**Product**
Enclosed three-axis pick-and-place cell on its own floor stand, for small phone parts.

**Who and why**
Phone-part makers who move and check parts by hand. Each order is for one customer, whose parts and tray differ from the last.

**What it must do**
- Take a part from a hand-loaded tray, check it by camera, and set it in a free place. Parts keep their orientation.
- Parts up to 40 x 40 x 20 mm and 0.1 kg.
- Six parts per loading, plus at least one free place.
- At least 350 mm/s level and 150 mm/s vertical; repeat within 0.1 mm.
- Tray changed within five minutes.
- 2,000 hours a year for ten years.

**Operator**
- Loads from the front, 700 to 950 mm above the floor.
- Knee room 400 mm wide and 200 mm deep.
- Opens the hood with one hand, at most 50 N; it stays open.
- Nothing is driven while the hood is open.

**Site**
- Floor space 900 mm wide, 1,100 mm deep, including the hood's swing.
- The customer's lighting rail hangs at 1,800 mm; the open hood must pass under it.
- At most 100 kg; rolls into place, then stands firm.
- 100 V single phase, 350 W; air at 0.5 MPa through an 8 mm hose.
- Dry workshop, 18 to 28 °C.

**Standards**
- ISO 13857 for guard openings, IEC 60204-1 for electrics.

**Business**
- Five cells a year.
- Selling price about 4 million yen.
- Made by a small builder of profile frames and production equipment. Nothing may need a mould or die of its own, and two fitters build and wire each cell.

**Design reasoning**

**What the tray asks of the axes**

Six parts and a free place make seven nests; a 4 x 2 grid gives eight. At 60 x 50 mm pitch, 40 mm parts leave room for fingertips. The tool must cover 180 mm across. The camera stands 90 mm right of the tool and must see the same nests, so X needs 180 + 90 = 270 mm. I give it 300 mm.

Fore and aft, the nests need only 50 mm, but the axis must also get out of the operator's way. With 150 mm of Y travel, the parked X axis leaves the whole tray open, 4 mm behind its rear edge.

**Arm, moving tray or moving bridge**

A small SCARA arm would need fewer made pieces. But parts keep their orientation, so its fourth axis earns nothing, and arm and controller would take a large share of the price. A tray on the Y axis would lighten the moving bridge, yet it would shake loose parts in their nests. I keep the tray still and let Y carry X, and X carry Z.

**Passing low over the parts**

The X bed stands on two risers, 430 mm apart, which pass through slots in the work plate. The nest floors lie 20 mm below the plate's top and 23 mm below the X bed, so a 20 mm part passes under it with 3 mm to spare. The tool works in a 46 mm strip between the X bed and the chain tray, with 3 mm free on each side of a 40 mm part. Z has 75 mm and a small air slide adds 15 mm. Together they lift a 20 mm part 50 mm clear of the plate.

The X bed carries about 55 N. A flat 7 mm plate would sag 0.58 mm over the 430 mm. Walls 40 and 26 mm high bring that to about 0.05 mm at the worst place, the plain stretch beside the left riser included.

**One drive, used three times**

All axes use a 60 W, 0.19 N m servo motor at 3,000 rpm, a 10 mm ball screw, the same bearings and the same coupling.

- X and Y: 50 turns/s x 8 mm = 400 mm/s. A 5 mm lead would give only 250.
- Thrust: 2π x 0.9 x 0.19 / 0.008 = 134 N. Y moves about 11 kg, so 5 m/s² takes 55 N before friction and rotor inertia.
- Z: a 4 mm lead gives 200 mm/s and 269 N, against about 13 N of weight. The screw can run back under that weight, so this motor has a spring-applied brake.

A belt pulley of 40 mm per turn would give only 27 N without a reducer. On the Y screw, rated at 3 kN, (3,000/134)³ gives 11,200 million turns; ten years of 2,000 hours at full speed are 3,600 million.

At the motor end an angular-contact pair locates each screw. The far bearing floats, so the screw can grow. Bumpers meet the carriage 1 mm past each end of travel.

**Holding the part**

The 15 mm bellows cup holds 6 N against 1 N of part. The tool slide's two 6 mm cylinders press with 28 N at 0.5 MPa, which spares the part the screw's thrust.

**A tray that lifts out**

The tray is an aluminium pan, milled from plate, hanging by its flange in a window of the work plate. It grows with that plate; an acetal pan would shift its farthest nest about 0.1 mm for 5 °C. Two dowels place it and two screws hold it. Its hole and slot are 5.03 mm wide on 5 mm dowels, so a nest lies at most about 0.02 mm off; at 5.2 mm the pan could lie 0.1 mm off either way. The slot, on the right, allows for small errors in the dowels' distance. Each nest has 0.25 mm of play per side.

**A stand with room for knees**

Stand and guard are sawn aluminium profile, mostly 40 mm below the table and 30 mm above. A welded steel frame would need a jig, machined pads and paint, and would lack slots for the next customer's changes. There are six legs: shelf and crossbars start at the middle pair and leave the front open.

On an uneven floor two castors may carry everything, so 100 kg calls for 50 kg castors. On its levelling feet the cell holds the castors nearly 4 mm off the floor.

The electrics sit in a 200 mm deep box under the rear of the table. A cabinet of that depth at the side would make the cell 960 mm wide.

**The hood under the lighting rail**

A hood hinged at the rear of the guard would reach 1,824 mm when upright. Hinged 378 mm from the front, it reaches 1,659 mm. Two 150 N gas springs act 16 mm from the hinge line when shut and 70 mm when open, so the hood rests shut and stays up.

The arched side rails are bent from soft profile and then aged. Hood glazing is 2 mm PET, bent to the same curve; the flat panes are laser-cut acrylic under large washers.

**Stopping it**

A coded hood switch and the emergency stop each feed two channels of a safety relay. The relay opens two contactors in series, closes the Z brake and vents the air. Reset runs through the contactors' mirror contacts, so a welded contact bars the restart. Nothing bridges the hood switch: points are taught with the hood shut, from a computer at an outside socket.

**Made pieces at five a year**

Beds, carriages and blocks are milled from 6061, with reamed dowel holes so an axis returns to its place after service. Covers, and all brackets but the Y nut's, are laser-cut sheet, folded where needed. Motors, guides, screws, air units and controls are bought; the controls' small interface board is made to order.

**Cables**

Two energy chains carry the loom. The tighter bends at 48 mm, eight diameters of the thickest cable. The 24 V loads add up to about 1.5 A on a 4.5 A supply.

**Building and servicing**

The fitters build the side frames, join them, and hang the wired control panel. Each slide is built on the bench. Then come the table, Y, the work plate, X and the head, and after them the rear frame, guard and hood, with the side and roof panes last. Each ball nut has 0.4 mm of room in its bore and is tightened last, so it takes its place from the screw. The control box's cover comes off while its roof stays with the cables.

**Check against the brief**

- Part size, nests: met, 40 x 40 x 20 mm and eight nests.
- Camera check: focus and field at 68 mm from a 20 mm part are to be tested.
- Payload: met, 6 N of hold for 1 N of weight and 0.5 N sideways at 5 m/s².
- Speed: met, 400 and 200 mm/s.
- Repeat within 0.1 mm: to be tested. After a tray change a nest lies at most about 0.02 mm off. At 18 and 28 °C the steel X screw lags behind the aluminium by 345 mm x 0.0000116 x 5 = 0.02 mm at the farthest nest. That leaves 0.06 mm for the axes and the camera. Whether the aluminium pan marks the parts has to be tried.
- Tray change: two screws; to be timed.
- Ten years: met for the X and Y screws by calculation; the Z screw, guides, bearings, chains and cables are to be tested. At its full 269 N the Z screw would last only 1,390 million turns, so its mean load must be worked out first.
- Loading height: met, 805 to 825 mm.
- Knee room: met at knee height, about 480 mm wide and 220 mm deep to the hanging leads; at the floor the castors narrow it to about 320 mm.
- Hood force: its weight is at most about 10 N m, or 20 N at the handle even without the springs. Starting it down takes 300 N x 70 mm / 510 mm, about 41 N. Both to be tested.
- Hood stays open: met, 21 N m from the springs against at most 10 N m of weight.
- Nothing driven with the hood open: missed. The circuit cuts the drives as the hood opens, but X and Y have no brakes, so run-on after opening in mid-move is to be tested. The hood switch must be a locking one that stops the axes first and frees the hood only after the longest run-on measured; the operator waits that long. Still to be worked out are that time, a lock that fits beside the left gas spring and meets the hood on its arc, its safe timer and release button, and a way to open the hood without power.
- Floor: met, about 761 x 982 mm with hose and swing; the mains plug and cord, not drawn, have about 140 mm behind their inlet.
- Lighting rail: met, 1,659 mm.
- Mass: estimated at 76 kg; to be weighed.
- Rolls, then stands firm: met, four castors and four levelling feet.
- Supply: three 60 W motors and 35 W at 24 V make 215 W before losses; 350 W to be tested, as is the heat in the fanless control box at 28 °C. Air comes in through an 8 mm hose: met.
- ISO 13857: missed. Below each rear guard post a gap of about 42 x 32 mm needs 850 mm to anything moving, more than the cell has, so a plate must close it. Other slots include 7 mm beside the hood, 4 mm under its apron, 10 mm in the side panes and 14 mm in the rear panel. The last two need 80 and 120 mm to anything moving, which has to be worked out; the whole guard is to be tested.
- IEC 60204-1: panel, cover, base plate, X bed and saddle have their own earth wires; to be tested.
- No mould or die of its own: open for the bent profile and glazing; benders must be asked whether they have tooling for about 135 mm radius.
- Price: not costed; quotes and the two fitters' hours have yet to be added up. Stock profile and one drive design serve it.

Trade-offs I accept:

- Venting the air on a stop also drops a held part. The customer has yet to say whether the parts can stand it.
- The hood falls shut by itself over the last few degrees, onto buffers. Its blow on a finger is still to be measured, and may call for a damper.
- The steel screws grow less than the aluminium round them, so points should be taught near 23 °C.

The model that follows still has the plain hood switch and the gaps below the rear guard posts. It can't be released before the hood locks and the gaps are closed.

design.py (build123d, millimetres) builds the pieces and their assembly, and ends with product, the parts list, where each made piece names the folder of its shop programs. Part 1 of 4:

FILE: design.py
"""Enclosed three-axis pick-and-place cell on a stand of slotted aluminium profile."""
import math
from collections import defaultdict
from contextlib import contextmanager

from build123d import *


RIGHT, REAR, UP = Vector(1, 0, 0), Vector(0, 1, 0), Vector(0, 0, 1)
LEFT, FRONT, DOWN = -RIGHT, -REAR, -UP
SIDES = (-1, 1)

# Metric fasteners
PITCH = {3: 0.5, 4: 0.7, 5: 0.8, 6: 1, 8: 1.25, 10: 1.5}
TAP_DRILL = {3: 2.5, 4: 3.3, 5: 4.2, 6: 5, 8: 6.8, 10: 8.5}
CLEAR = {3: 3.4, 4: 4.5, 5: 5.5, 6: 6.6, 8: 9}
COUNTERBORE = {3: 6.5, 4: 8, 5: 9.5, 6: 11, 8: 15}
CAP_HEAD = {3: (5.5, 2.5), 4: (7, 3), 5: (8.5, 4), 6: (10, 5)}  # ISO 4762: head, key
BUTTON_HEAD = {3: (5.7, 2), 4: (7.6, 2.5), 5: (9.5, 3), 6: (10.5, 4), 8: (14, 5)}  # ISO 7380: head, key
LARGE_WASHER = {3: (3.2, 9, 0.8), 4: (4.3, 12, 1), 5: (5.3, 15, 1.2)}  # DIN 9021: bore, outside, thickness
LEAD_IN = 0.5
LOCATOR_D, LOCATOR_TIGHT, LOCATOR_SLIP = 5, 4.98, 5.03  # the dowels that square one axis to the next, and their reamed holes
LOCATOR_FLOAT = 1  # each way, in the slot that takes the second of two dowels which stand far apart
WING_PIN_D, WING_PIN_TIGHT, WING_PIN_SLIP = 4, 3.98, 4.03
REAM_STOCK, REAM_RUN_OUT = 0.2, 2

# Stock sheet
SKIN_T, COVER_T, PANEL_T, BRACKET_T, STOUT_T, CASTOR_PLATE_T = 1.21, 1.52, 1.9, 3.04, 4.76, 6.35
PANE_T, GLAZING_T, STRIP_T = 3, 2, 6

# Slot 8 profiles: lip, half width of the chamber, depth of its straight wall, depth of its floor, corner void, its place, corner radius
HEAVY, LIGHT = 40, 30
SLOT, CORE = 8.2, 6.8
PROFILE = {HEAVY: (4.3, 10, 8, 12.3, 7, 15, 3), LIGHT: (2.2, 8.3, 5.3, 9, 3.2, 11.6, 2)}
END_THREAD, KEY_HOLE = 22, 7  # M8 in the core; hole for the key of a screw whose head lies in a slot
DOWEL_D, DOWEL_L, DOWEL_IN, BOLT_SINK = 10, 20, 20, 13
CAP_T = 3
GUSSET, GUSSET_W, GUSSET_T, GUSSET_HOLE = 60, 28, 4, 40

# Stand
STAND_W, STAND_D = 600, 800
FOOT_RAIL_Z, TABLE_RAIL_Z, CROSSBAR_Z = 120, 678, 403
LEG_X = (STAND_W - HEAVY) / 2
LEG_Y = (HEAVY / 2, 280, STAND_D - HEAVY / 2)
LEG_Z = FOOT_RAIL_Z + HEAVY / 2
LEG_L = TABLE_RAIL_Z - FOOT_RAIL_Z - HEAVY
SPAN = STAND_W - 2 * HEAVY
SHELF_FIX = [(x, y) for x in (-200, 200) for y in (0, LEG_Y[2] - LEG_Y[1])]
FRONT_BRACKET_Z, FRONT_BRACKET_L, FRONT_BRACKET_FIX, FRONT_BRACKET_HOLE = 650, 125, (-65, -107), (0, -22)
STOP_BOX_H, STOP_BOX_FIX = 45, [(-11, 0), (11, 0)]
CASTOR_AT, CASTOR_PLATE_FIX = (-65, 35), (40, 85)  # from the levelling foot
CASTOR_FIX = [(x, y) for x in (-24, 24) for y in (-28, 28)]
CASTOR_H, CASTOR_WHEEL, CASTOR_TRAIL, CASTOR_T = 90, 65, 22, 2.5
FOOT_THREAD = 10

# Table
PLATE_T, PLATE_FRONT = 12, 8
BASE_W = 610
BASE_Z = TABLE_RAIL_Z + HEAVY / 2 + PLATE_T
BASE_SIDE_FIX = [(s * LEG_X, y) for s in SIDES for y in (340, 680)]
BASE_FRONT_FIX = [(s * 200, LEG_Y[0]) for s in SIDES]
LOOM_X = 174
BASE_BUSHES, BUSH_D = [(LOOM_X, 730), (-235, 730)], 32
BASE_POCKETS, SILL_FIX = [(-240, 240, 80, 240), (-240, 240, 385, 690)], [(295, 120), (295, 420)]
BASE_EARTH_AT, TIE_MOUNTS = (-165, 730), [(-251, 230), (-251, 383), (-251, 560), (LOOM_X, 300), (LOOM_X, 410)]
WORK_W, WORK_REAR, WORK_Z = 620, 250, 825
POST_L, POST_D, POST_THREAD = WORK_Z - PLATE_T - BASE_Z, 10, 12
POSTS = [(s * 143, 22) for s in SIDES]
RIB_X, RIB_T, RIB_FIX, RIB_RIM, RIB_TIE_Y = 274, 10, (30, 230), 22, 82
RIB_PINS, RIB_TOP_PIN, RISER_WAYS, RISER_WAY_FRONT = (50, 210), 42, [(-247, -205), (205, 267)], 52
FRONT_PANE_W, FRONT_PANE_H, FRONT_PANE_FIX = 636, 194, (30, 75)

# Jig: a pan that hangs by its flange in a window of the work plate, so that the X axis passes 23 over the nests' floors
JIG_AT, JIG_FLANGE, JIG_BODY, JIG_T, JIG_H, JIG_WALL, JIG_PLAY = (44, 106), (296, 112), (266, 106), 6, 27, 5, 0.5
JIG_FIX, JIG_PINS = [(s * 141, -35) for s in SIDES], [(s * 141, 35) for s in SIDES]
NEST, NEST_PITCH, NEST_COUNT, NEST_DEPTH, DECK_DROP = 40, (60, 50), (4, 2), 3, 17
NEST_PLAY, NEST_RELIEF_D, NEST_RELIEF_IN = 0.25, 7, 2  # on each side of the work; reliefs for its corners
FINGER_W, FINGER_UNDER = 18, 3  # room for a fingertip beside each part and each end of the flange, and its depth under them

# Tower
TOWER_X, TOWER_Y, TOWER_Z = (BASE_W - LIGHT) / 2, (560, STAND_D - LIGHT / 2), 1131
TOWER_POST_L = TOWER_Z - LIGHT / 2 - BASE_Z
TOWER_D = TOWER_Y[1] - TOWER_Y[0]
TOP_SHEET_FIX = [(s * TOWER_X, y) for s in SIDES for y in (40, TOWER_D - 40)]
REAR_PANEL_H, REAR_PANEL_FIX = 165, [(s * TOWER_X, z) for s in SIDES for z in (35, 140)]
REAR_PANE_FIX = [(s * TOWER_X, z) for s in SIDES for z in (195, 370)]
TOWER_PANE_FIX = [(s * TOWER_D / 2, z) for s in SIDES for z in (40, 370)]
DUMP_VALVE_AT, DUMP_VALVE_FIX, AIR_INLET = (20, 130), [(-10, 0), (25, 0)], (7.5, -30)
HOSE_END = (210, 250, 375)  # the supply hose hangs in front of the crossbar with its plug

# Guard
GUARD_W, GUARD_TOP, GUARD_BOTTOM, BEND_R = 700, 1250, 490, 135
GUARD_X, GUARD_Y, GUARD_Z = (GUARD_W - LIGHT) / 2, LEG_Y[0], GUARD_TOP - LIGHT / 2
GUARD_POST_Z, SIDE_BAR_Z = 745, 867
SPACER_Z, SPACER_L, SPACER_FIX, GUARD_SINK = 505, 143, (10, 102), 9.5
SPACER_T = GUARD_X - LIGHT / 2 - STAND_W / 2
TIE_X, TIE_Z, TIE_RISE, STRAP_Z = (GUARD_X - TOWER_X) / 2, 1000, 88, 810
SIDE_PANE_FIX = [(GUARD_Y, 920), (GUARD_Y, 1085), (300, GUARD_Z), (TOWER_Y[0], 1180), (TOWER_Y[0], 770)]
STRIP_FIX = [(GUARD_Y, 935), (GUARD_Y, 1070), (315, GUARD_Z)]
BACK_STRIP_FIX = [(s * GUARD_X, 38) for s in SIDES]
ROOF_FIX = [(s * GUARD_X, y) for s in SIDES for y in (-130, -30)]
REGULATOR_Z, REGULATOR_FIX, REGULATOR_PORTS, PORT_RISE = (576, 668, 760), (-30, -46), (12, 22, 33), 28
BUTTON_PLATE_Y, BUTTON_PLATE_FIX, BUTTONS = 171, [(-35, 0), (35, 0)], [(66 - 44 * k, -65) for k in range(4)]

# Hood, measured shut from its hinge
HINGE_Y, HINGE_T, HINGE_HOLE, HINGE_X, HINGE_FIX = 378, 4, 17, 200, (-15, 15)
HINGE_Z = GUARD_TOP + HINGE_T
HOOD_W, HOOD_DROP, HOOD_OPEN = 614, 300, 90
BUFFER_L, BUFFER_AT, PAD_T, BACKSTOP_X, BACKSTOP_PAD = 30, (35, -36), 3, 120, 26
HOOD_X = (HOOD_W - LIGHT) / 2
HOOD_CORNER = Vector(0, GUARD_Y - BUFFER_L - HINGE_Y, GUARD_Z - HINGE_Z)
HOOD_TOP = -HOOD_CORNER.Y - HINGE_HOLE - LIGHT / 2
HOOD_LEG = HOOD_DROP - LIGHT + HOOD_CORNER.Z
GLAZING_LAP = 7.5
APRON_DROP, APRON_FIX = 72, [(x, 0) for x in (-265, -140, 140, 265)]
HANDLE_X, HANDLE_L, HANDLE_H, HANDLE_FIX = -50, 120, 36, (-49, 49)
STRUT_WALL, STRUT_LOW, STRUT_HIGH = 277, (140, 1005), (-60, -45)  # gas spring: face of its brackets, pin on the guard, pin on the hood
STRUT_STROKE, STRUT_PIN, STRUT_HOLE = 100, 10, 5.1
STRUT_RUN = Vector(0, HINGE_Y + STRUT_HIGH[1] - STRUT_LOW[0], HINGE_Z - STRUT_HIGH[0] - STRUT_LOW[1])
STOP_Z, STOP_H, STOP_FIX, HOOD_SWITCH_FIX = 1020, 92, (-32, 32), [(33, -19), (33, 19)]
HOOD_SWITCH_GAP, ACTUATOR_T, ACTUATOR_FIX = 6, 5, [(0, -15), (0, 15)]  # the gap is more than the buffers give
HOOD_BRACKET_FIX = (-28, 16)

# Slides: x along the screw from its shoulder, y toward the guide, z up from the bed
STROKE, LEAD = {"X": 300, "Y": 150, "Z": 75}, {"X": 8, "Y": 8, "Z": 4}
HOME, Z_DOWN = 44, 8  # the carriage's middle at the motor end; Z's way down from where it stands
THREAD_L = {axis: stroke + 2 * HOME for axis, stroke in STROKE.items()}
CARRIAGE_AT = {"X": HOME + STROKE["X"] / 2, "Y": HOME + STROKE["Y"], "Z": HOME + STROKE["Z"] - Z_DOWN}
SCREW_D, SCREW_H, JOURNAL, DRIVE_END = 10, 21, 8, 6
NUT_D, NUT_L, NUT_FLANGE, NUT_FLANGE_T, NUT_FLATS = 23, 24, 40, 6, 25
NUT_BORE = NUT_D + 0.4  # the nut takes its place from the screw
NUT_FIX = [(a * 8, b * 14) for a in SIDES for b in SIDES]
BEARING_D, BEARING_W, NIP = 19, 6, 0.3  # 719/8 and 698; the fixed pair stands proud, so that the retainer clamps it
RAIL_W, RAIL_H, RAIL_PITCH, RAIL_SINK, RAIL_Y = 15, 15, 60, 5.3, 34  # profile rail 15
DATUM_H = 2  # shoulders against which the rails and their blocks are pushed
BLOCK_L, BLOCK_W, BLOCK_H = 61.4, 34, 28
BLOCK_FIX = [(a * 13, b * 13) for a in SIDES for b in SIDES]
BED_T, BED_FRONT, BED_REAR = 7, -23, 57
HOUSING_L, HOUSING_H, HOUSING_FLANGE, HOUSING_SINK = 62.5, 42, 14, 8
HOUSING_FIX = [(x, s * 17.5) for x in (-40, -18) for s in SIDES]
RETAINER_FIX = [(a * 11, b * 11) for a in SIDES for b in SIDES]
MOTOR_W, MOTOR_PILOT, MOTOR_SHAFT, MOTOR_SHAFT_L, MOTOR_FLANGE = 40, 30, 8, 25, 5  # 40 mm servo flange, bolt circle 46
MOTOR_FIX = [(a * 23 / math.sqrt(2), b * 23 / math.sqrt(2)) for a in SIDES for b in SIDES]
MOTOR_L, BRAKE_L = 75, 25
COUPLING_X, COUPLING_D, SET_SCREW_X = -34, 20, 8
COUPLING_COVER_FIX = [(-29, s * 17.5) for s in SIDES]
SLEEVE_D, SLEEVE_L, LOCK_NUT_H = 11, 3, 6
END_T, END_FIX, Y_END_W, Y_END_FIX = 12, (-17, 51), 110, (-44, 44)
PIN_D, PIN_HOLE, PIN_OUT = 6, 5.98, 6
HOUSING_PINS, END_PINS = [(-7, -17), (-7, 40)], [(END_T / 2, 14), (END_T / 2, 34)]
COVER_X, COVER_FIX = -7, (0, 24)
BUMPER_AT, BUMPER_D, BUMPER_L, BUMPER_HOLE, BUMPER_STEM = (34, 34), 14, 12, 5.5, 5.9  # met 1 past each end of the stroke, with over 5.5 to give
HEAD_ROOM_D, HEAD_ROOM_DEPTH = 9, 2.5  # in the end blocks, for the screws of the ball nut
FLAG_AT, FLAG_OUT, FLAG_WAY = (47, 34), 19, 9  # the head of a steel screw passes the home sensor 3 mm before the stroke ends
SENSOR_L, SENSOR_GAP = 25, 0.8
SENSOR_AT = Vector(-HOUSING_FLANGE / 2, FLAG_AT[0] + CAP_HEAD[4][0] / 2 + SENSOR_GAP, FLAG_AT[1])
CARRIAGE_L, WING_H = 62, 47
WING_FIX, WING_PINS = [(-15, -12), (15, -12), (-22, 56), (22, 56)], [(0, -12), (0, 56)]
SINK = {3: 3.5, 4: 4.5, 5: 5.5}

# Y axis
Y_SHOULDER, Y_BED_W, Y_BED_T, Y_BED_FRONT, Y_RAIL_X = 322, 276, 10, 32, 108
Y_BED_FIX, Y_BED_PINS = [(x, s * 75) for x in (-40, 267) for s in SIDES], [(-40, -95), (267, -95)]
Y_SLIDE = Location((0, Y_SHOULDER, BASE_Z + Y_BED_T), (0, 0, -90))
BEAM_AT, BEAM_T, BEAM_GROOVE = Vector(0, Y_SHOULDER - CARRIAGE_AT["Y"], BASE_Z + Y_BED_T + BLOCK_H), 16, 8
NUT_BRACKET_W, NUT_BRACKET_FIX = 60, [(s * 23, NUT_L / 2 - CARRIAGE_L / 2) for s in SIDES]
RISER_X, RISER_T, RISER_FOOT_FIX, RISER_FOOT_PINS = 215, 12, (-20, 20), (-8, 8)
X_BED_FIX, TRAY_FIX = (-49, 49), (-59, -49)  # on the risers: from the X bed's middle; from the beam's

# X axis
TOOL_X, TOOL_Y = JIG_AT[0] - NEST_PITCH[0] / 2, JIG_AT[1] - NEST_PITCH[1] / 2
TOOL_ROOM = NEST / 2 + 3  # free on each side of the tool, between chain tray and X bed: the work rises there
X_SHOULDER, X_BED_Z = -122, WORK_Z + 3
X_SCREW_Y = TOOL_Y + TOOL_ROOM - BED_FRONT
X_BED_OFFSET = X_SCREW_Y + (BED_FRONT + BED_REAR) / 2 - BEAM_AT.Y
X_SLIDE = Location((X_SHOULDER, X_SCREW_Y, X_BED_Z + BED_T))
RISER_H = X_BED_Z - BEAM_AT.Z - BEAM_T
SADDLE_AT, SADDLE_T = Vector(0, X_SCREW_Y, X_BED_Z + BED_T + WING_H), 10
SADDLE_TOP = SADDLE_AT.Z + SADDLE_T
SADDLE_FIX = [(X_SHOULDER + CARRIAGE_AT["X"] + x, y) for x, y in WING_FIX]
BED_EARTH_AT, SADDLE_EARTH_AT = (-75, 46), (108, 17)
END_COVER_L, END_COVER_FIX = 52, [(THREAD_L["X"] - x, SCREW_H) for x in (10, 30)]

# Z axis and head
TOOL_REACH, TOOL_STROKE = 80, 15
Z_BED_Y = TOOL_Y + TOOL_REACH + SCREW_H
Z_SHOULDER = SADDLE_TOP + 1 + END_T + THREAD_L["Z"]
Z_SLIDE = Plane((0, Z_BED_Y, Z_SHOULDER), DOWN, FRONT).location
COLUMN_H, COLUMN_D, COLUMN_WEB = 150, 28, 10
COLUMN_FIX, COLUMN_PINS = [(x, z) for x in (-10, 47) for z in (35, 135)], [(17, 35), (17, 135)]
COLUMN_FOOT_FIX, COLUMN_FOOT_PINS = [(x, y) for x in (-3, 37) for y in (6, 21)], [(-16, 14), (50, 14)]
TOOL_PLATE_AT, TOOL_PLATE_T = Vector(0, Z_BED_Y - WING_H, Z_SHOULDER - CARRIAGE_AT["Z"]), 8
AIR_SLIDE_AT, AIR_SLIDE_FIX, AIR_SLIDE_T, AIR_TABLE_FIX = (TOOL_X, 8), [(0, -22), (0, 22)], 18, (-7, 7)
EJECTOR_AT, FILTER_AT, PAIR_FIX = (-30, 98), (-42, 22), [(0, -12), (0, 12)]
ARM_T, ARM_DROP, ARM_FOOT = 8, 46, 13
ARM_AT = TOOL_PLATE_AT + Vector(TOOL_X, -TOOL_PLATE_T - AIR_SLIDE_T, AIR_SLIDE_AT[1])
HOLDER_D, HOLDER_L, HOLDER_THREAD, HOLDER_STUD, HOLDER_RELIEF, HOLDER_BORE, PORT_DEPTH = 22, 53, 10, 14, 3, 38, 7
HOLDER_AT = Vector(TOOL_X, TOOL_Y, ARM_AT.Z - ARM_DROP)
EXTENSION_L = 20  # takes the cup down into the jig
CUP_AT = HOLDER_AT + DOWN * (HOLDER_L + EXTENSION_L)
STAND_AT, STAND_T, STAND_FIX = Vector(0, X_SCREW_Y + BED_FRONT, SADDLE_AT.Z + SADDLE_T / 2), 8, (80, 114)
GAUGE_AT, CAMERA_AT = (55, 20), (104, 66)
JUNCTION_FOOT, JUNCTION_Z, JUNCTION_FIX = Vector(92, 200, SADDLE_TOP), 94, [(-10, -15), (18, -15)]
VALVE_AT = (37, 48)  # on the mast, from the Z shoulder

# Energy chains: degrees a link, links in the lower run, links in all between the ends, place of the anchor
LINK_P, LINK_H, LINK_W, LINK_FLOOR, LINK_FIX = 30, 20, 42, 3, (-11, 11)
LINK_BEND, LINK_PEG = (-2, 39), 6.6
X_CHAIN_Y, Y_CHAIN_X, CHAIN_END_HOLE = TOOL_Y - TOOL_ROOM - LINK_W / 2, 244, 20
CHAIN = {"X": (30, 3, 11, Location((-9, X_CHAIN_Y, X_BED_Z + BRACKET_T + LINK_H / 2))),
         "Y": (36, 0, 8, Location((Y_CHAIN_X, 258, BASE_Z + LINK_H / 2), (0, 0, -90)))}
CHAIN_ARM_FIX, CHAIN_BLOCK_FIX, CHAIN_BLOCK_T = [(-6, 83), (6, 83)], (-8, 8), 12
TRAY_TIES = (68, 128, 188)
BEAM_TIES = (-75, 75)

# Control box, on the rear legs
BOX_Z, BOX_W, BOX_H, BOX_D, BOX_FLANGE = 470, 480, 270, 200, 18
BOX_PANEL_FIX = [(s * LEG_X, y) for s in SIDES for y in (-120, 120)]
BOX_COVER_FIX = [(s * (BOX_W / 2 + 11), y) for s in SIDES for y in (-90, 90)]
GROMMETS, GROMMET_Z, GROMMET_D, GROMMET_LIP, CABLE_RING = (LOOM_X, -190), 70, 40, 2.2, 11.5
BOX_ROOF_FIX = [(x, 15) for x in (-220, -75, 75, 220)]
DRIVE_AT, DRIVE_FIX = [(105, -20), (155, -20), (205, -20)], [(0, -82), (0, 82)]
DRIVE_BODY, DRIVE_D, DRIVE_PLUGS = 130, 145, (-50, -10, 25, 55)  # mains, motor, encoder, signals
DIN_AT, DIN_L, DIN_FIX = (-85, 65), 290, [(-138, 0), (138, 0)]  # top-hat rail 35 x 7.5, EN 60715
SUPPLY_POLES, FILTER_POLES = [(56, 9.5 * k) for k in range(-3, 4)], [(a * 10, b * 21) for b in SIDES for a in SIDES]
SUPPLY_AT, SUPPLY_FIX, SUPPLY_WASHER_T = (-65, -65), [(a * 52.5, b * 38.5) for a in SIDES for b in SIDES], 1.3
NOISE_FILTER_AT, NOISE_FILTER_FIX = (-162, -65), [(0, -37), (0, 37)]
INLET_AT, INLET_FIX = (-210, -75), [(-20, 0), (20, 0)]
EARTH_AT, COVER_EARTH_AT, EARTH_BAR_AT, EARTH_BAR_FIX = (-210, -15), (-150, -110), (-70, 0), [(-48, 0), (48, 0)]
EARTH_POLES, LUG_T, TOOTHED_T = [(8 * k - 36, 0) for k in range(10)], 0.8, 0.5
BOARD_AT, BOARD_W, BOARD_H, BOARD_T, STANDOFF_L = (43, -62), 64, 100, 1.6, 10
BOARD_PLUGS = [(-14, 42), (-26, -2), (26, -28), (26, 12)]  # 24 V, inputs, brake, valves
BOARD_FIX = [(a * 28, b * 46) for a in SIDES for b in SIDES]
# Units on the rail: width, height, depth, pitch and tiers of their terminals
RAIL_UNITS = {"Circuit breaker": (36, 84, 76, 9, 1), "Contactor": (36, 70, 80, 9, 1), "Safety relay": (23, 96, 95, 5, 2), "Controller": (84, 90, 82, 6, 2),
              "Terminal block": (42, 70, 60, 6, 2)}
ETHERNET_X = (25, -25)  # on the controller: camera, service socket

# Each strand of the loom: diameter, and its place across and up in the chains
LOOM = {"head": (6, -1.6, -2.5), "camera": (5, -1.6, 3), "Z power": (5, -12.8, -2.7), "Z encoder": (5, -7.5, -2.7), "X power": (5, -12.8, 2.7),
        "X encoder": (5, -7.5, 2.7), "X sensor": (3, 8.5, 2.2), "X earth": (2.4, 12, 2.2), "head earth": (2.4, 8.5, -2.2),
        "slide air": (4, 4, -2.2), "ejector air": (4, 4, 2.2)}
# The cables that leave the control box by the right and by the left grommet, and their diameters
AXIS_CABLES = {strand: d for strand, (d, _, _) in LOOM.items() if "air" not in strand} | {"Y power": 5, "Y encoder": 5, "Y sensor": 3}
FRAME_CABLES = {"hood switch": 5, "start": 4, "reset": 4, "key": 4, "dump valve": 4, "base earth": 2.4, "stop": 5, "service": 5}


# Features that many pieces share

def seat(at, out, along=None):
    """A place whose z points out, and whose x lies along."""
    return Plane(origin=Vector(at), x_dir=along, z_dir=out).location


def level(points, z, shift=(0, 0)):
    return [(x + shift[0], y + shift[1], z) for x, y in points]


def upright(points, y, shift=(0, 0)):
    return [(x + shift[0], y, z + shift[1]) for x, z in points]


def slab(x0, x1, y0, y1, z0, z1, mode=Mode.ADD):
    with Locations(((x0 + x1) / 2, (y0 + y1) / 2, (z0 + z1) / 2)):
        Box(abs(x1 - x0), abs(y1 - y0), abs(z1 - z0), mode=mode)


def boss(points, way, d, length, mode=Mode.ADD):
    with Locations(*[seat(at, way) for at in points]):
        Cylinder(d / 2, length, align=(Align.CENTER, Align.CENTER, Align.MIN), mode=mode)


def drill(points, way, d, depth):
    boss(points, way, d, depth, Mode.SUBTRACT)


def tap(points, way, thread, depth):
    """Blind tapped holes, drilled three pitches deeper."""
    drill(points, way, thread, depth)
    drill(points, way, TAP_DRILL[thread], depth + 3 * PITCH[thread])


def ream(points, way, d):
    """Blind holes for half the length of a dowel."""
    depth = round(d) + 1
    drill(points, way, d, depth)
    drill(points, way, round(d) - REAM_STOCK, depth + REAM_RUN_OUT)


def dowel_slot(at, way, along, depth, width=LOCATOR_SLIP):
    """Holds a dowel sideways only; it points at the other dowel's round hole."""
    with BuildSketch(Plane(seat(at, way, along))) as slot:
        SlotCenterToCenter(2 * LOCATOR_FLOAT, width)
    extrude(slot.sketch, depth, mode=Mode.SUBTRACT)


def counterbore(points, way, thread, depth, sink=None):
    drill(points, way, CLEAR[thread], depth)
    drill(points, way, COUNTERBORE[thread], sink or SINK[thread])


def bore(at, way, d, depth):
    """An H7 seat with its lead-in."""
    drill([at], way, d, depth)
    with Locations(seat(at, way)):
        Cone(d / 2 + LEAD_IN, d / 2, LEAD_IN, align=(Align.CENTER, Align.CENTER, Align.MIN), mode=Mode.SUBTRACT)


def pocket(size, radius, depth, places=((0, 0),)):
    """Pockets down from z = 0."""
    with BuildSketch() as pockets:
        with Locations(*places):
            RectangleRounded(*size, radius)
    extrude(pockets.sketch, -depth, mode=Mode.SUBTRACT)


def hexagon(at, way, flats, length, mode=Mode.ADD):
    with BuildSketch(Plane(seat(at, way))) as section:
        RegularPolygon(flats / 2, 6, major_radius=False)
    extrude(section.sketch, length, mode=mode)


def outline(corners, plane=Plane.XY):
    """A sketch through corners (x, y) or (x, y, radius)."""
    turn = sum(a[0] * b[1] - a[1] * b[0] for a, b in zip(corners, [*corners[1:], corners[0]]))
    with BuildSketch(plane) as shape:
        Polygon(*[c[:2] for c in (corners if turn > 0 else corners[::-1])], align=None)
        for x, y, radius in (c for c in corners if len(c) == 3 and c[2]):
            fillet(shape.vertices().sort_by_distance((x, y, 0))[0], radius)
    return shape.sketch


def oblong(x0, x1, y0, y1, radius=0, plane=Plane.XY):
    return outline([(x0, y0, radius), (x1, y0, radius), (x1, y1, radius), (x0, y1, radius)], plane)


def angle_section(a, b, t, plane=Plane.XY):
    """Sheet bent square at a radius of its thickness: outer corner at the origin, legs a along x and b along y."""
    u, v = math.copysign(t, a), math.copysign(t, b)
    return outline([(0, 0, 2 * t), (a, 0), (a, v), (u, v, t), (u, b), (0, b)], plane)


def turned(corners):
    """Revolves corners (radius, z) about z."""
    revolve(outline(corners, Plane.XZ), Axis.Z)


def flat_panel(shape, t, holes, d=CLEAR[5]):
    with BuildPart() as panel:
        extrude(shape, t)
        drill(level(holes, 0), UP, d, t)
    return panel.part


def chain_headings(axis, travel=0):
    """Degrees at which anchor, links and driver lie once the driver has gone so far."""
    step, lower, count, _ = CHAIN[axis]
    return [180 - min(max(step * (k - lower + travel / (2 * LINK_P)), 0), 180) for k in range(count + 2)]


def chain_places(axis):
    at, places = Vector(), []
    for heading in chain_headings(axis):
        places.append(CHAIN[axis][3] * Location(at, (0, -heading, 0)))
        at += Vector(LINK_P, 0, 0).rotate(Axis.Y, -heading)
    return places


CHAIN_FOOT = {axis: (chain_places(axis)[0] * Pos(CHAIN_END_HOLE, 0, LINK_H / 2)).position for axis in CHAIN}  # under each anchor
CHAIN_SEAT = {axis: (chain_places(axis)[-1] * Pos(CHAIN_END_HOLE, 0, -LINK_H / 2)).position for axis in CHAIN}  # under each driver


def bed_pins(axis):
    return level(HOUSING_PINS, 0) + level(END_PINS, 0, (THREAD_L[axis], 0))


def rail_holes(axis):
    count = int((THREAD_L[axis] - 20) // RAIL_PITCH) + 1
    return [THREAD_L[axis] / 2 + RAIL_PITCH * (k - (count - 1) / 2) for k in range(count)]


# Profiles

def profile_corners(size):
    lip, chamber, wall, floor, _, _, radius = PROFILE[size]
    half = size / 2
    flank = [(SLOT / 2, half, 0), (SLOT / 2, half - lip, 0), (chamber, half - lip, 0), (chamber, half - wall, 0), (chamber + wall - floor, half - floor, 0)]
    side, corners = [(half, half, radius), *flank, *[(-x, y, r) for x, y, r in flank[::-1]]], []
    for _ in range(4):
        corners += side
        side = [(-y, x, r) for x, y, r in side]
    return corners


def profile_section(size, plane=Plane.XY):
    void, place = PROFILE[size][4:6]
    with BuildSketch(plane) as section:
        add(outline(profile_corners(size)))
        Circle(CORE / 2, mode=Mode.SUBTRACT)
        with GridLocations(2 * place, 2 * place, 2, 2):
            Circle(void / 2, mode=Mode.SUBTRACT)
    return section.sketch


def profile_bar(size, length, tapped=(), key_holes=(), bolt_holes=(), dowels=False):
    """A bar along z. Key and dowel holes run along y, bolt holes along x."""
    with BuildPart() as bar:
        extrude(profile_section(size), length)
        for z in tapped:
            drill([(0, 0, z)], DOWN if z else UP, 8, END_THREAD)
        for z in key_holes:
            drill([(0, -size / 2, z)], REAR, KEY_HOLE, size)
        for z in bolt_holes:
            counterbore([(size / 2, 0, z)], LEFT, 6, size, BOLT_SINK)
        if dowels:
            drill([(0, -size / 2, z) for z in (DOWEL_IN, length - DOWEL_IN)], REAR, DOWEL_D + 0.1, size)
    return bar.part


def tapped_bar(size, length, **holes):
    return profile_bar(size, length, tapped=(0, length), **holes)


def make_leg():
    return tapped_bar(HEAVY, LEG_L)


def make_middle_leg():
    return tapped_bar(HEAVY, LEG_L, bolt_holes=[CROSSBAR_Z - LEG_Z])


def make_side_rail():
    return profile_bar(HEAVY, STAND_D, key_holes=LEG_Y, bolt_holes=LEG_Y)


def foot_rail(side):
    with BuildPart() as rail:
        add(make_side_rail())
        drill([(0, side * HEAVY / 2, z) for z in LEG_Y[::2]], FRONT * side, FOOT_THREAD + 1, PROFILE[HEAVY][2])  # room for the feet's studs
    return rail.part


def make_left_foot_rail():
    return foot_rail(-1)


def make_right_foot_rail():
    return foot_rail(1)


def make_cross_rail():
    return profile_bar(HEAVY, SPAN, dowels=True)


def make_crossbar():
    return profile_bar(LIGHT, SPAN, dowels=True)


def make_tower_post():
    return tapped_bar(LIGHT, TOWER_POST_L)


def make_tower_rail():
    return profile_bar(LIGHT, TOWER_D + LIGHT, key_holes=(LIGHT / 2, TOWER_D + LIGHT / 2))


def make_tower_beam():
    return tapped_bar(LIGHT, 2 * TOWER_X - LIGHT)


def make_guard_post():
    length = GUARD_TOP - LIGHT - GUARD_POST_Z
    return profile_bar(LIGHT, length, tapped=[length], key_holes=[SIDE_BAR_Z - GUARD_POST_Z])


def make_side_bar():
    return tapped_bar(LIGHT, TOWER_Y[0] - GUARD_Y - LIGHT)


def make_guard_beam():
    return tapped_bar(LIGHT, 2 * GUARD_X - LIGHT)


def make_hood_crossbar():
    return profile_bar(LIGHT, HOOD_W, key_holes=(LIGHT / 2, HOOD_W - LIGHT / 2))


def bent_bar(leg, top):
    """Light profile bent square: its centre lines meet at the origin, the leg hangs down and the top runs rearward."""
    with BuildPart() as bar:
        start = profile_section(LIGHT, Plane.XY.offset(-BEND_R))
        extrude(start, BEND_R - leg)
        revolve(start, Axis((0, BEND_R, -BEND_R), LEFT), 90)
        extrude(profile_section(LIGHT, Plane((0, BEND_R, 0), RIGHT, REAR)), top - BEND_R)
    return bar.part


def curved_rail(side):
    with BuildPart() as rail:
        add(bent_bar(GUARD_Z - GUARD_BOTTOM, TOWER_Y[0]))
        drill([(0, -LIGHT / 2, SIDE_BAR_Z - GUARD_Z)], REAR, KEY_HOLE, LIGHT)
        drill([(0, TOWER_Y[0] - GUARD_Y, LIGHT / 2)], DOWN, KEY_HOLE, LIGHT)
        drill([(LIGHT / 2, y - GUARD_Y, 0) for y in (HINGE_Y + HINGE_HOLE, TOWER_Y[0])], LEFT, KEY_HOLE, LIGHT)
        counterbore([(side * LIGHT / 2, 0, SPACER_Z + z - GUARD_Z) for z in SPACER_FIX], LEFT * side, 5, LIGHT, GUARD_SINK)
    return rail.part


def make_left_curved_rail():
    return curved_rail(-1)


def make_right_curved_rail():
    return curved_rail(1)


def make_hood_bar():
    with BuildPart() as bar:
        add(bent_bar(HOOD_LEG, HOOD_TOP))
        drill([(0, 0, -HOOD_LEG)], UP, 8, END_THREAD)
        drill([(0, HOOD_TOP, 0)], FRONT, 8, END_THREAD)
    return bar.part


# Sheet metal and panes

def make_castor_plate():
    with BuildPart() as plate:
        extrude(outline([(20, -20, 3), (20, 105, 3), (-60, 105, 3), (-104, 68, 3), (-104, -20, 3)]), CASTOR_PLATE_T)
        drill([(0, 0, 0)], UP, FOOT_THREAD, CASTOR_PLATE_T)  # M10
        drill([(0, y, 0) for y in CASTOR_PLATE_FIX], UP, CLEAR[5], CASTOR_PLATE_T)
        drill(level(CASTOR_FIX, 0, CASTOR_AT), UP, 6, CASTOR_PLATE_T)  # M6
        drill(level([CASTOR_AT], 0), UP, 12, CASTOR_PLATE_T)  # over the king pin
    return plate.part


def make_shelf():
    return flat_panel(oblong(2 - SPAN / 2, SPAN / 2 - 2, -10, LEG_Y[2] - LEG_Y[1] + 10, 3), PANEL_T, SHELF_FIX)


def make_top_sheet():
    return flat_panel(oblong(-BASE_W / 2, BASE_W / 2, -LIGHT / 2, TOWER_D + LIGHT / 2, 3), SKIN_T, TOP_SHEET_FIX)


def make_rear_panel():
    with BuildPart() as panel:
        add(flat_panel(oblong(2 - BASE_W / 2, BASE_W / 2 - 2, 3, REAR_PANEL_H, 3), PANEL_T, REAR_PANEL_FIX))
        extrude(oblong(-190, -85, 28, 42, 6), PANEL_T, mode=Mode.SUBTRACT)  # spare slot
        drill(level(DUMP_VALVE_FIX, 0, DUMP_VALVE_AT), UP, CLEAR[3], PANEL_T)
        drill(level([AIR_INLET], 0, DUMP_VALVE_AT), UP, 16, PANEL_T)
    return panel.part


def make_rear_pane():
    return flat_panel(oblong(2 - BASE_W / 2, BASE_W / 2 - 2, REAR_PANEL_H + 1, TOWER_POST_L - 1, 3), PANE_T, REAR_PANE_FIX, CLEAR[6])


def make_tower_pane():
    half = (TOWER_D + LIGHT) / 2 - 2
    return flat_panel(oblong(-half, half, 2, TOWER_POST_L + 20, 3), PANE_T, TOWER_PANE_FIX, CLEAR[6])


def make_roof_pane():
    return flat_panel(oblong(2 - GUARD_W / 2, GUARD_W / 2 - 2, HINGE_Y + 32 - TOWER_Y[0], 13, 3), PANE_T, ROOF_FIX, CLEAR[6])


def make_back_strip():
    return flat_panel(oblong(2 - GUARD_W / 2, GUARD_W / 2 - 2, 5, GUARD_Z - TOWER_Z - LIGHT - 1, 3), PANE_T, BACK_STRIP_FIX, CLEAR[6])


def make_side_pane():
    front, rear, top, low = GUARD_Y - 12, TOWER_Y[0] + 12, GUARD_TOP - 3, SIDE_BAR_Z - LIGHT / 2
    tubes = [(80, BASE_Z, 3), (80, 795, 4), (70, 795, 4), (70, BASE_Z, 3)]  # open below, so the pane comes off over the tubes
    shape = outline([(front, low, 3), (front, top, BEND_R + 12), (rear, top, 3), (rear, BASE_Z, 3), *tubes, (41, BASE_Z, 3), (41, low, 10)])
    return flat_panel(shape, PANE_T, SIDE_PANE_FIX, CLEAR[6])


def make_sill():
    """Closes the way from below, between base plate and side pane."""
    inner, edge, outer, front, rear = RIB_X + 12, BASE_W / 2 + 2, GUARD_W / 2 - 2, GUARD_Y + LIGHT / 2 + 2, TOWER_Y[0] - LIGHT / 2 - 2
    shape = outline([(inner, front, 3), (outer, front, 3), (outer, rear, 3), (edge, rear, 3), (edge, rear - GUSSET, 3), (inner, rear - GUSSET, 3)])
    return flat_panel(shape, PANE_T, SILL_FIX, CLEAR[5])


def make_gap_strip():
    """Lies on a curved rail's inner face, and narrows the slot beside the shut hood to 7."""
    front, rear, low, under = GUARD_Y - LIGHT / 2, GUARD_Y + LIGHT / 2 - 1, BASE_Z + FRONT_PANE_H + 3 - PLATE_T, GUARD_TOP - LIGHT + 1
    shape = outline([(front, low, 2), (front, GUARD_TOP, BEND_R + LIGHT / 2), (HINGE_Y, GUARD_TOP, 2), (HINGE_Y, under, 2),
                     (rear, under, BEND_R - LIGHT / 2 + 1), (rear, low, 2)])
    return flat_panel(shape, STRIP_T, STRIP_FIX, CLEAR[6])


def make_hood_apron():
    """Closes the way between the shut hood and the front pane; its shoulders clear the buffers."""
    half = [(HOOD_X - 2, 13, 3), (HOOD_X - 2, 4, 3), (HOOD_W / 2, 4, 3), (HOOD_W / 2, -APRON_DROP, 2)]
    return flat_panel(outline(half + [(-x, y, r) for x, y, r in half[::-1]]), PANE_T, APRON_FIX, CLEAR[6])


def make_front_pane():
    shape = oblong(-FRONT_PANE_W / 2, FRONT_PANE_W / 2, 1 - PLATE_T, FRONT_PANE_H + 1 - PLATE_T, 2)
    return flat_panel(shape, PANE_T, [(s * RIB_X, z) for s in SIDES for z in FRONT_PANE_FIX], 3.8)


def make_hood_glazing():
    outer = SLOT / 2
    inner, leg, top = outer - GLAZING_T, HOOD_LEG + GLAZING_LAP, HOOD_TOP + GLAZING_LAP
    with BuildPart() as glazing:
        section = outline([(-outer, -leg), (-outer, outer, BEND_R + outer), (top, outer), (top, inner), (-inner, inner, BEND_R + inner), (-inner, -leg)], Plane.YZ)
        extrude(section, HOOD_X - LIGHT / 2 + GLAZING_LAP, both=True)
    return glazing.part


def make_tie_plate():
    shape = outline([(-35, -15, 2), (35, -15, 2), (35, 190, 2), (8, 190, 2), (-4, 170, 2), (-4, 113, 2), (-35, 113, 2)])
    return flat_panel(shape, BRACKET_T, [(s * TIE_X, z) for s in SIDES for z in (0, TIE_RISE)])


def make_tie_strap():
    return flat_panel(oblong(-35, 35, -18, 18, 2), BRACKET_T, [(s * TIE_X, 0) for s in SIDES])


def make_front_bracket():
    with BuildPart() as bracket:
        extrude(angle_section(-33, -FRONT_BRACKET_L, BRACKET_T, Plane.YZ), 17, both=True)
        fillet(bracket.edges().filter_by(Axis.Z).group_by(Axis.Y)[0] + bracket.edges().filter_by(Axis.Y).group_by(Axis.Z)[0], 3)
        drill([(0, 0, z) for z in FRONT_BRACKET_FIX], FRONT, CLEAR[5], BRACKET_T)
        drill([FRONT_BRACKET_HOLE], DOWN, CLEAR[8], BRACKET_T)
        drill(level(STOP_BOX_FIX, 0, FRONT_BRACKET_HOLE), DOWN, CLEAR[4], BRACKET_T)
    return bracket.part


def make_left_stop_bracket():
    """Stops the hood and carries the gas spring's lower pin; its origin is on the rail's rear slot."""
    wall, pin, rise = GUARD_X - STRUT_WALL, STRUT_LOW[0] - GUARD_Y - LIGHT / 2, STRUT_LOW[1] - STOP_Z
    with BuildPart() as bracket:
        extrude(angle_section(-wall - 13, pin + 12, STOUT_T, Plane((wall, 0, 0), RIGHT, UP)), STOP_H / 2, both=True)
        extrude(outline([(15, -STOP_H / 2), (pin + 12, -STOP_H / 2), (pin + 12, rise - 11), (30, rise - 11)], Plane.YZ), wall, mode=Mode.SUBTRACT)  # clears the camera
        extrude(outline([(70, STOP_H / 2), (pin + 12, STOP_H / 2), (pin + 12, rise + 14)], Plane.YZ), wall, mode=Mode.SUBTRACT)
        extrude(oblong(12, 40, -10, 10, 2, Plane.XZ), -STOUT_T, mode=Mode.SUBTRACT)  # window for the hood switch
        drill([(0, 0, z) for z in STOP_FIX], REAR, CLEAR[5], STOUT_T)
        drill(upright(HOOD_SWITCH_FIX, 0), REAR, 3, STOUT_T)  # M3
        drill(upright([BUFFER_AT], 0), REAR, 4, STOUT_T)  # M4
        drill([(wall, pin, rise)], LEFT, 5, STOUT_T)  # M5
    return bracket.part


def make_right_stop_bracket():
    with BuildPart() as bracket:
        mirror(make_left_stop_bracket(), Plane.YZ)
    return bracket.part


def make_left_hood_bracket():
    """Carries the gas spring's upper pin; its origin is on the hood bar's inner slot, over the pin."""
    wall, pin = HOOD_X - STRUT_WALL, STRUT_HIGH[1] + HINGE_T + LIGHT
    with BuildPart() as bracket:
        extrude(angle_section(-wall - 12, pin - 9, BRACKET_T, Plane((wall, 24, 0), RIGHT, FRONT)), 61)
        drill([(0, y, 0) for y in HOOD_BRACKET_FIX], DOWN, CLEAR[5], BRACKET_T)
        drill([(wall, 0, pin)], LEFT, STRUT_HOLE, BRACKET_T)
    return bracket.part


def make_right_hood_bracket():
    with BuildPart() as bracket:
        mirror(make_left_hood_bracket(), Plane.YZ)
    return bracket.part


def make_backstop():
    """Steadies the open hood; its origin is on the guard beam's top slot."""
    face = HINGE_HOLE + HINGE_T - PAD_T
    with BuildPart() as stop:
        extrude(angle_section(face + 12, BACKSTOP_PAD + 11, BRACKET_T, Plane((0, -face, 0), REAR, RIGHT)), 25, both=True)
        drill([(x, 0, 0) for x in HINGE_FIX], UP, CLEAR[5], BRACKET_T)
    return stop.part


def make_junction_bracket():
    with BuildPart() as bracket:
        extrude(angle_section(-25, JUNCTION_Z + 25, BRACKET_T, Plane.YZ), 26, both=True)
        drill(level(JUNCTION_FIX, 0), UP, CLEAR[4], BRACKET_T)
        drill(upright(PAIR_FIX, 0, (0, JUNCTION_Z)), FRONT, CLEAR[3], BRACKET_T)
    return bracket.part


def make_button_plate():
    with BuildPart() as plate:
        add(flat_panel(oblong(-87, 87, -92, 15, 5), BRACKET_T, BUTTON_PLATE_FIX))
        drill(level(BUTTONS, 0), UP, 22.3, BRACKET_T)  # IEC 60947-5-1, 22 mm
    return plate.part


def make_bearing_retainer():
    with BuildPart() as retainer:
        add(flat_panel(oblong(-16, 16, -16, 16, 3), BRACKET_T, RETAINER_FIX, CLEAR[3]))
        drill([(0, 0, 0)], UP, 16, BRACKET_T)
    return retainer.part


def make_coupling_cover():
    return flat_panel(oblong(2 - HOUSING_L, -HOUSING_FLANGE, BED_FRONT + 0.5, -BED_FRONT - 0.5, 2), COVER_T, COUPLING_COVER_FIX, CLEAR[3])


def cover_holes(axis):
    return [(x, y) for x in (COVER_X, THREAD_L[axis] + END_T / 2) for y in COVER_FIX]


def slide_cover(axis):
    return flat_panel(oblong(-HOUSING_FLANGE + 1, THREAD_L[axis] + END_T, -7, 51, 2), COVER_T, cover_holes(axis), CLEAR[3])


def make_x_cover():
    return slide_cover("X")


def make_x_end_cover():
    end = THREAD_L["X"] + END_T
    return flat_panel(oblong(end - END_COVER_L, end, 1, HOUSING_H - 2, 2), COVER_T, END_COVER_FIX, CLEAR[3])


def make_z_cover():
    return slide_cover("Z")


def make_chain_tray():
    front, rear = (X_CHAIN_Y + s * LINK_W / 2 - BEAM_AT.Y for s in SIDES)
    inner, outer, end = RISER_X - 10, RISER_X + 10, TRAY_FIX[1] + 7
    shape = outline([(-265, front, 3), (outer, front, 3), (outer, end, 3), (inner, end, 3), (inner, rear, 5), (-inner, rear, 5),
                     (-inner, end, 3), (-outer, end, 3), (-outer, rear, 5), (-265, rear, 3)])
    with BuildPart() as tray:
        add(flat_panel(shape, BRACKET_T, [(s * RISER_X, y) for s in SIDES for y in TRAY_FIX], CLEAR[4]))
        drill([(CHAIN_FOOT["X"].X, X_CHAIN_Y + y - BEAM_AT.Y, 0) for y in LINK_FIX], UP, 3, BRACKET_T)  # M3
    return tray.part


def make_chain_arm():
    """Reaches from the saddle to the X chain's driver, which sits on its origin."""
    t, web, toe, drop = BRACKET_T, 65, 91, SADDLE_TOP - CHAIN_SEAT["X"].Z
    with BuildPart() as arm:
        section = outline([(-19, 0), (web + t, 0, 2 * t), (web + t, drop + t, t), (toe, drop + t), (toe, drop), (web, drop, 2 * t), (web, -t, t), (-19, -t)], Plane.YZ)
        extrude(section, 12, both=True)
        drill([(0, y, 0) for y in LINK_FIX], DOWN, 3, t)  # M3
        drill(level(CHAIN_ARM_FIX, drop), UP, CLEAR[4], t)
    return arm.part


def make_valve_mast():
    shape = outline([(-6, 1, 2), (52, 1, 2), (52, 95, 2), (35, 95, 2), (35, 158, 2), (22, 158, 2), (22, 13, 2), (-6, 13, 2)])
    with BuildPart() as mast:
        add(flat_panel(shape, STOUT_T, [(x, -COVER_X) for x in COVER_FIX] + [(28.5, 112), (28.5, 150)], CLEAR[3]))
        drill(level(PAIR_FIX, 0, VALVE_AT), UP, 3, STOUT_T)  # M3
    return mast.part


def make_control_panel():
    with BuildPart() as panel:
        add(flat_panel(oblong(5 - STAND_W / 2, STAND_W / 2 - 5, -140, 160, 5), STOUT_T, BOX_PANEL_FIX))
        for at, fix in [*((at, DRIVE_FIX) for at in DRIVE_AT), (DIN_AT, DIN_FIX), (NOISE_FILTER_AT, NOISE_FILTER_FIX),
                        (EARTH_BAR_AT, EARTH_BAR_FIX), ((0, BOX_H / 2), BOX_ROOF_FIX), ((0, 0), [*BOX_COVER_FIX, EARTH_AT])]:
            drill(level(fix, 0, at), UP, 4, STOUT_T)  # M4
        drill(level(BOARD_FIX, 0, BOARD_AT) + level(INLET_FIX, 0, INLET_AT), UP, 3, STOUT_T)  # M3
        drill(level(SUPPLY_FIX, 0, SUPPLY_AT), UP, CLEAR[3], STOUT_T)
        extrude(oblong(-14, 14, -24, 24, 1, Plane((*INLET_AT, 0), RIGHT, UP)), STOUT_T, mode=Mode.SUBTRACT)  # IEC 60320 C14 with switch and fuse
    return panel.part


def make_control_roof():
    """Closes the box from above and overhangs the cover; it stays on the panel with its cables when the cover comes off."""
    with BuildPart() as roof:
        extrude(angle_section(23, BOX_D + 5, COVER_T, Plane.YZ), BOX_W / 2 + 5, both=True)
        fillet(roof.edges().filter_by(Axis.Y).group_by(Axis.Z)[-1], 4)
        drill(level(BOX_ROOF_FIX, 0), UP, CLEAR[4], COVER_T)
        drill([(x, 0, GROMMET_Z) for x in GROMMETS], REAR, GROMMET_D, COVER_T)
    return roof.part


def make_control_cover():
    t, x, y = SKIN_T, BOX_W / 2, BOX_H / 2
    with BuildPart() as cover:
        half = [(x, BOX_D, 2 * t), (x, t, t), (x + BOX_FLANGE, t, 0), (x + BOX_FLANGE, 0, 0), (x - t, 0, 2 * t), (x - t, BOX_D - t, t)]
        extrude(outline(half + [(-u, v, r) for u, v, r in half[::-1]], Plane.XZ.offset(0.5 - y)), BOX_H - 4.5)
        extrude(angle_section(10, 0.5 - BOX_D, t, Plane((0, -y, BOX_D), REAR, RIGHT)), x - 4, both=True)
        drill(level(BOX_COVER_FIX, 0) + level([COVER_EARTH_AT], BOX_D - t), UP, CLEAR[4], t)
        for face in (Plane((0, -y, BOX_D - 60), RIGHT, FRONT), Plane((0, y - 40, BOX_D), RIGHT, UP)):  # air enters below and leaves high in the front
            with BuildSketch(face) as vents:
                with GridLocations(20, 1, 21, 1):
                    SlotOverall(50, 4, rotation=90)
            extrude(vents.sketch, -t, mode=Mode.SUBTRACT)
    return cover.part


# Milled pieces

def make_base_plate():
    with BuildPart() as plate:
        slab(-BASE_W / 2, BASE_W / 2, PLATE_FRONT, STAND_D, -PLATE_T, 0)
        for bounds in BASE_POCKETS:
            extrude(oblong(*bounds, 15, Plane.XY.offset(-PLATE_T)), PLATE_T / 2, mode=Mode.SUBTRACT)
        ream([(y, Y_SHOULDER - x, 0) for x, y in Y_BED_PINS] + [(s * RIB_X, y, 0) for s in SIDES for y in RIB_PINS], DOWN, LOCATOR_TIGHT)
        counterbore(level(BASE_SIDE_FIX + BASE_FRONT_FIX, 0), DOWN, 5, PLATE_T)
        counterbore(level(POSTS + [(s * RIB_X, y) for s in SIDES for y in RIB_FIX], -PLATE_T), UP, 5, PLATE_T)
        counterbore([(s * TOWER_X, y, -PLATE_T) for s in SIDES for y in TOWER_Y], UP, 8, PLATE_T, 5)
        drill([(y, Y_SHOULDER - x, 0) for x, y in Y_BED_FIX], DOWN, 5, PLATE_T)  # M5
        drill([(s * TOWER_X, TOWER_Y[0] - LIGHT / 2 - GUSSET_HOLE, 0) for s in SIDES], DOWN, 5, PLATE_T)  # M5
        drill([(Y_CHAIN_X + x, CHAIN_FOOT["Y"].Y, 0) for x in LINK_FIX], DOWN, 3, PLATE_T)  # M3
        drill(level([BASE_EARTH_AT] + [(s * x, y) for s in SIDES for x, y in SILL_FIX], 0), DOWN, 4, PLATE_T)  # M4
        drill(level(BASE_BUSHES, 0), DOWN, BUSH_D, PLATE_T)
    return plate.part

def make_work_plate():
    with BuildPart() as plate:
        slab(-WORK_W / 2, WORK_W / 2, PLATE_FRONT, WORK_REAR, -PLATE_T, 0)
        for way in RISER_WAYS:  # for the risers, their cables and the Y chain
            extrude(oblong(*way, RISER_WAY_FRONT, WORK_REAR + 20, 8), -PLATE_T, mode=Mode.SUBTRACT)
        for size, depth in ((JIG_FLANGE, JIG_T), (JIG_BODY, PLATE_T)):  # rebate and window for the jig
            pocket([side + 2 * JIG_PLAY for side in size], 8, depth, [JIG_AT])
        pocket((JIG_FLANGE[0] + 2 * FINGER_W + 12, 26), 8, JIG_T + FINGER_UNDER, [JIG_AT])
        counterbore(level(POSTS + [(s * RIB_X, y) for s in SIDES for y in RIB_FIX], 0), DOWN, 5, PLATE_T)
        drill(level(JIG_FIX, -JIG_T, JIG_AT), DOWN, 4, PLATE_T)  # M4
        drill(level(JIG_PINS, -JIG_T, JIG_AT), DOWN, LOCATOR_TIGHT, PLATE_T)
        drill([(-RIB_X, RIB_TOP_PIN, 0)], DOWN, LOCATOR_SLIP, PLATE_T)
        dowel_slot((RIB_X, RIB_TOP_PIN, 0), DOWN, RIGHT, PLATE_T)
    return plate.part


def make_jig():
    deck = [side - 2 * JIG_WALL for side in JIG_BODY]
    nest, reliefs = NEST + 2 * NEST_PLAY, NEST - 2 * NEST_RELIEF_IN
    with BuildPart() as jig:
        for (w, d), depth in ((JIG_FLANGE, JIG_T), (JIG_BODY, JIG_H)):
            extrude(oblong(-w / 2, w / 2, -d / 2, d / 2, 8), -depth)
        pocket(deck, 7, DECK_DROP)
        with BuildSketch() as nests:
            with GridLocations(*NEST_PITCH, *NEST_COUNT):
                Rectangle(nest, nest)
                with GridLocations(reliefs, reliefs, 2, 2):
                    Circle(NEST_RELIEF_D / 2)
        extrude(nests.sketch, -DECK_DROP - NEST_DEPTH, mode=Mode.SUBTRACT)
        pocket((deck[0] - 2, FINGER_W), 7, DECK_DROP + NEST_DEPTH + FINGER_UNDER, [(0, s * NEST_PITCH[1] / 2) for s in SIDES])
        counterbore(level(JIG_FIX, 0), DOWN, 4, JIG_T, 3)
        drill([(*JIG_PINS[0], 0)], DOWN, LOCATOR_SLIP, JIG_T)
        dowel_slot((*JIG_PINS[1], 0), DOWN, RIGHT, JIG_T)
    return jig.part


def make_table_rib():
    with BuildPart() as rib:
        slab(-RIB_T / 2, RIB_T / 2, PLATE_FRONT, WORK_REAR, 0, POST_L)
        extrude(oblong(50, 210, RIB_RIM, POST_L - RIB_RIM, 12, Plane.YZ), RIB_T, both=True, mode=Mode.SUBTRACT)
        tap([(0, y, 0) for y in RIB_FIX], UP, 5, POST_THREAD)
        tap([(0, y, POST_L) for y in RIB_FIX], DOWN, 5, POST_THREAD)
        tap([(0, PLATE_FRONT, z) for z in FRONT_PANE_FIX], REAR, 3, 9)
        ream([(0, RIB_PINS[0], 0)], UP, LOCATOR_SLIP)
        dowel_slot((0, RIB_PINS[1], 0), UP, REAR, LOCATOR_D + 1)
        ream([(0, RIB_TOP_PIN, POST_L)], DOWN, LOCATOR_TIGHT)
    return rib.part


def make_guard_spacer():
    with BuildPart() as spacer:
        slab(-SPACER_T / 2, SPACER_T / 2, -LIGHT / 2, LIGHT / 2, 0, SPACER_L)
        drill([(SPACER_T / 2, 0, z) for z in SPACER_FIX], LEFT, CLEAR[5], SPACER_T)
    return spacer.part


def make_y_bed():
    with BuildPart() as bed:
        slab(-HOUSING_L, Y_SHOULDER - Y_BED_FRONT, -Y_BED_W / 2, Y_BED_W / 2, -Y_BED_T, 0)
        for s in SIDES:  # the rails' shoulders
            slab(0, THREAD_L["Y"], s * (Y_RAIL_X + RAIL_W / 2), s * Y_BED_W / 2, 0, DATUM_H)
        drill([(*Y_BED_PINS[0], 0)], DOWN, LOCATOR_SLIP, Y_BED_T)
        dowel_slot((*Y_BED_PINS[1], 0), DOWN, RIGHT, Y_BED_T)
        extrude(oblong(20, THREAD_L["Y"] - 20, -80, 80, 15), -Y_BED_T + 3, mode=Mode.SUBTRACT)  # pocket
        counterbore(level(Y_BED_FIX, 0), DOWN, 5, Y_BED_T)
        holes = [(x, s * Y_RAIL_X) for x in rail_holes("Y") for s in SIDES] + HOUSING_FIX + [(THREAD_L["Y"] + END_T / 2, y) for y in Y_END_FIX]
        drill(level(holes, 0), DOWN, 4, Y_BED_T)  # M4
        drill(bed_pins("Y"), DOWN, PIN_HOLE, Y_BED_T)  # reamed
    return bed.part


def channel_bed(axis, start):
    length = THREAD_L[axis]
    with BuildPart() as bed:
        slab(start, length + END_T, BED_FRONT, BED_REAR, -BED_T, 0)
        slab(0.5, length - 0.5, BED_FRONT, BED_FRONT + 6, 0, HOUSING_H - 2)
        slab(0.5, length - 0.5, BED_REAR - 4, BED_REAR, 0, BLOCK_H - 2)
        slab(0.5, length - 0.5, RAIL_Y + RAIL_W / 2, BED_REAR, 0, DATUM_H)  # the rail's shoulder
        holes = [(x, RAIL_Y) for x in rail_holes(axis)] + HOUSING_FIX + [(length + END_T / 2, y) for y in END_FIX]
        drill(level(holes, 0), DOWN, 4, BED_T)  # M4
        drill(bed_pins(axis), DOWN, PIN_HOLE, BED_T)  # reamed
    return bed.part


def make_x_bed():
    middle = (BED_FRONT + BED_REAR) / 2
    feet = [s * RISER_X - X_SHOULDER for s in SIDES]
    with BuildPart() as bed:
        add(channel_bed("X", feet[0] - 22))
        for x in feet:  # ears over the risers
            for y, s in ((BED_FRONT, -1), (BED_REAR, 1)):
                extrude(outline([(x - 20, y - s), (x - 20, y), (x - 10, y, 9), (x - 10, y + s * 17, 5), (x + 10, y + s * 17, 5), (x + 10, y, 9), (x + 20, y),
                        (x + 20, y - s)]), -BED_T)
            drill([(x, middle + y, 0) for y in X_BED_FIX], DOWN, CLEAR[5], BED_T)
        drill([(feet[0], middle, 0)], DOWN, LOCATOR_SLIP, BED_T)
        dowel_slot((feet[1], middle, 0), DOWN, RIGHT, BED_T)
        drill(level([BED_EARTH_AT], 0), DOWN, 4, BED_T)  # M4
        drill(upright(END_COVER_FIX, BED_FRONT), REAR, 3, 6)  # M3
    return bed.part


def make_z_bed():
    fix, pins = ([(Z_SHOULDER - SADDLE_TOP - z, x, -BED_T) for x, z in holes] for holes in (COLUMN_FIX, COLUMN_PINS))
    with BuildPart() as bed:
        add(channel_bed("Z", -HOUSING_L))
        drill(fix, UP, 5, BED_T + DATUM_H)  # M5
        drill([pins[0]], UP, LOCATOR_SLIP, BED_T)
        dowel_slot(pins[1], UP, RIGHT, BED_T)
    return bed.part
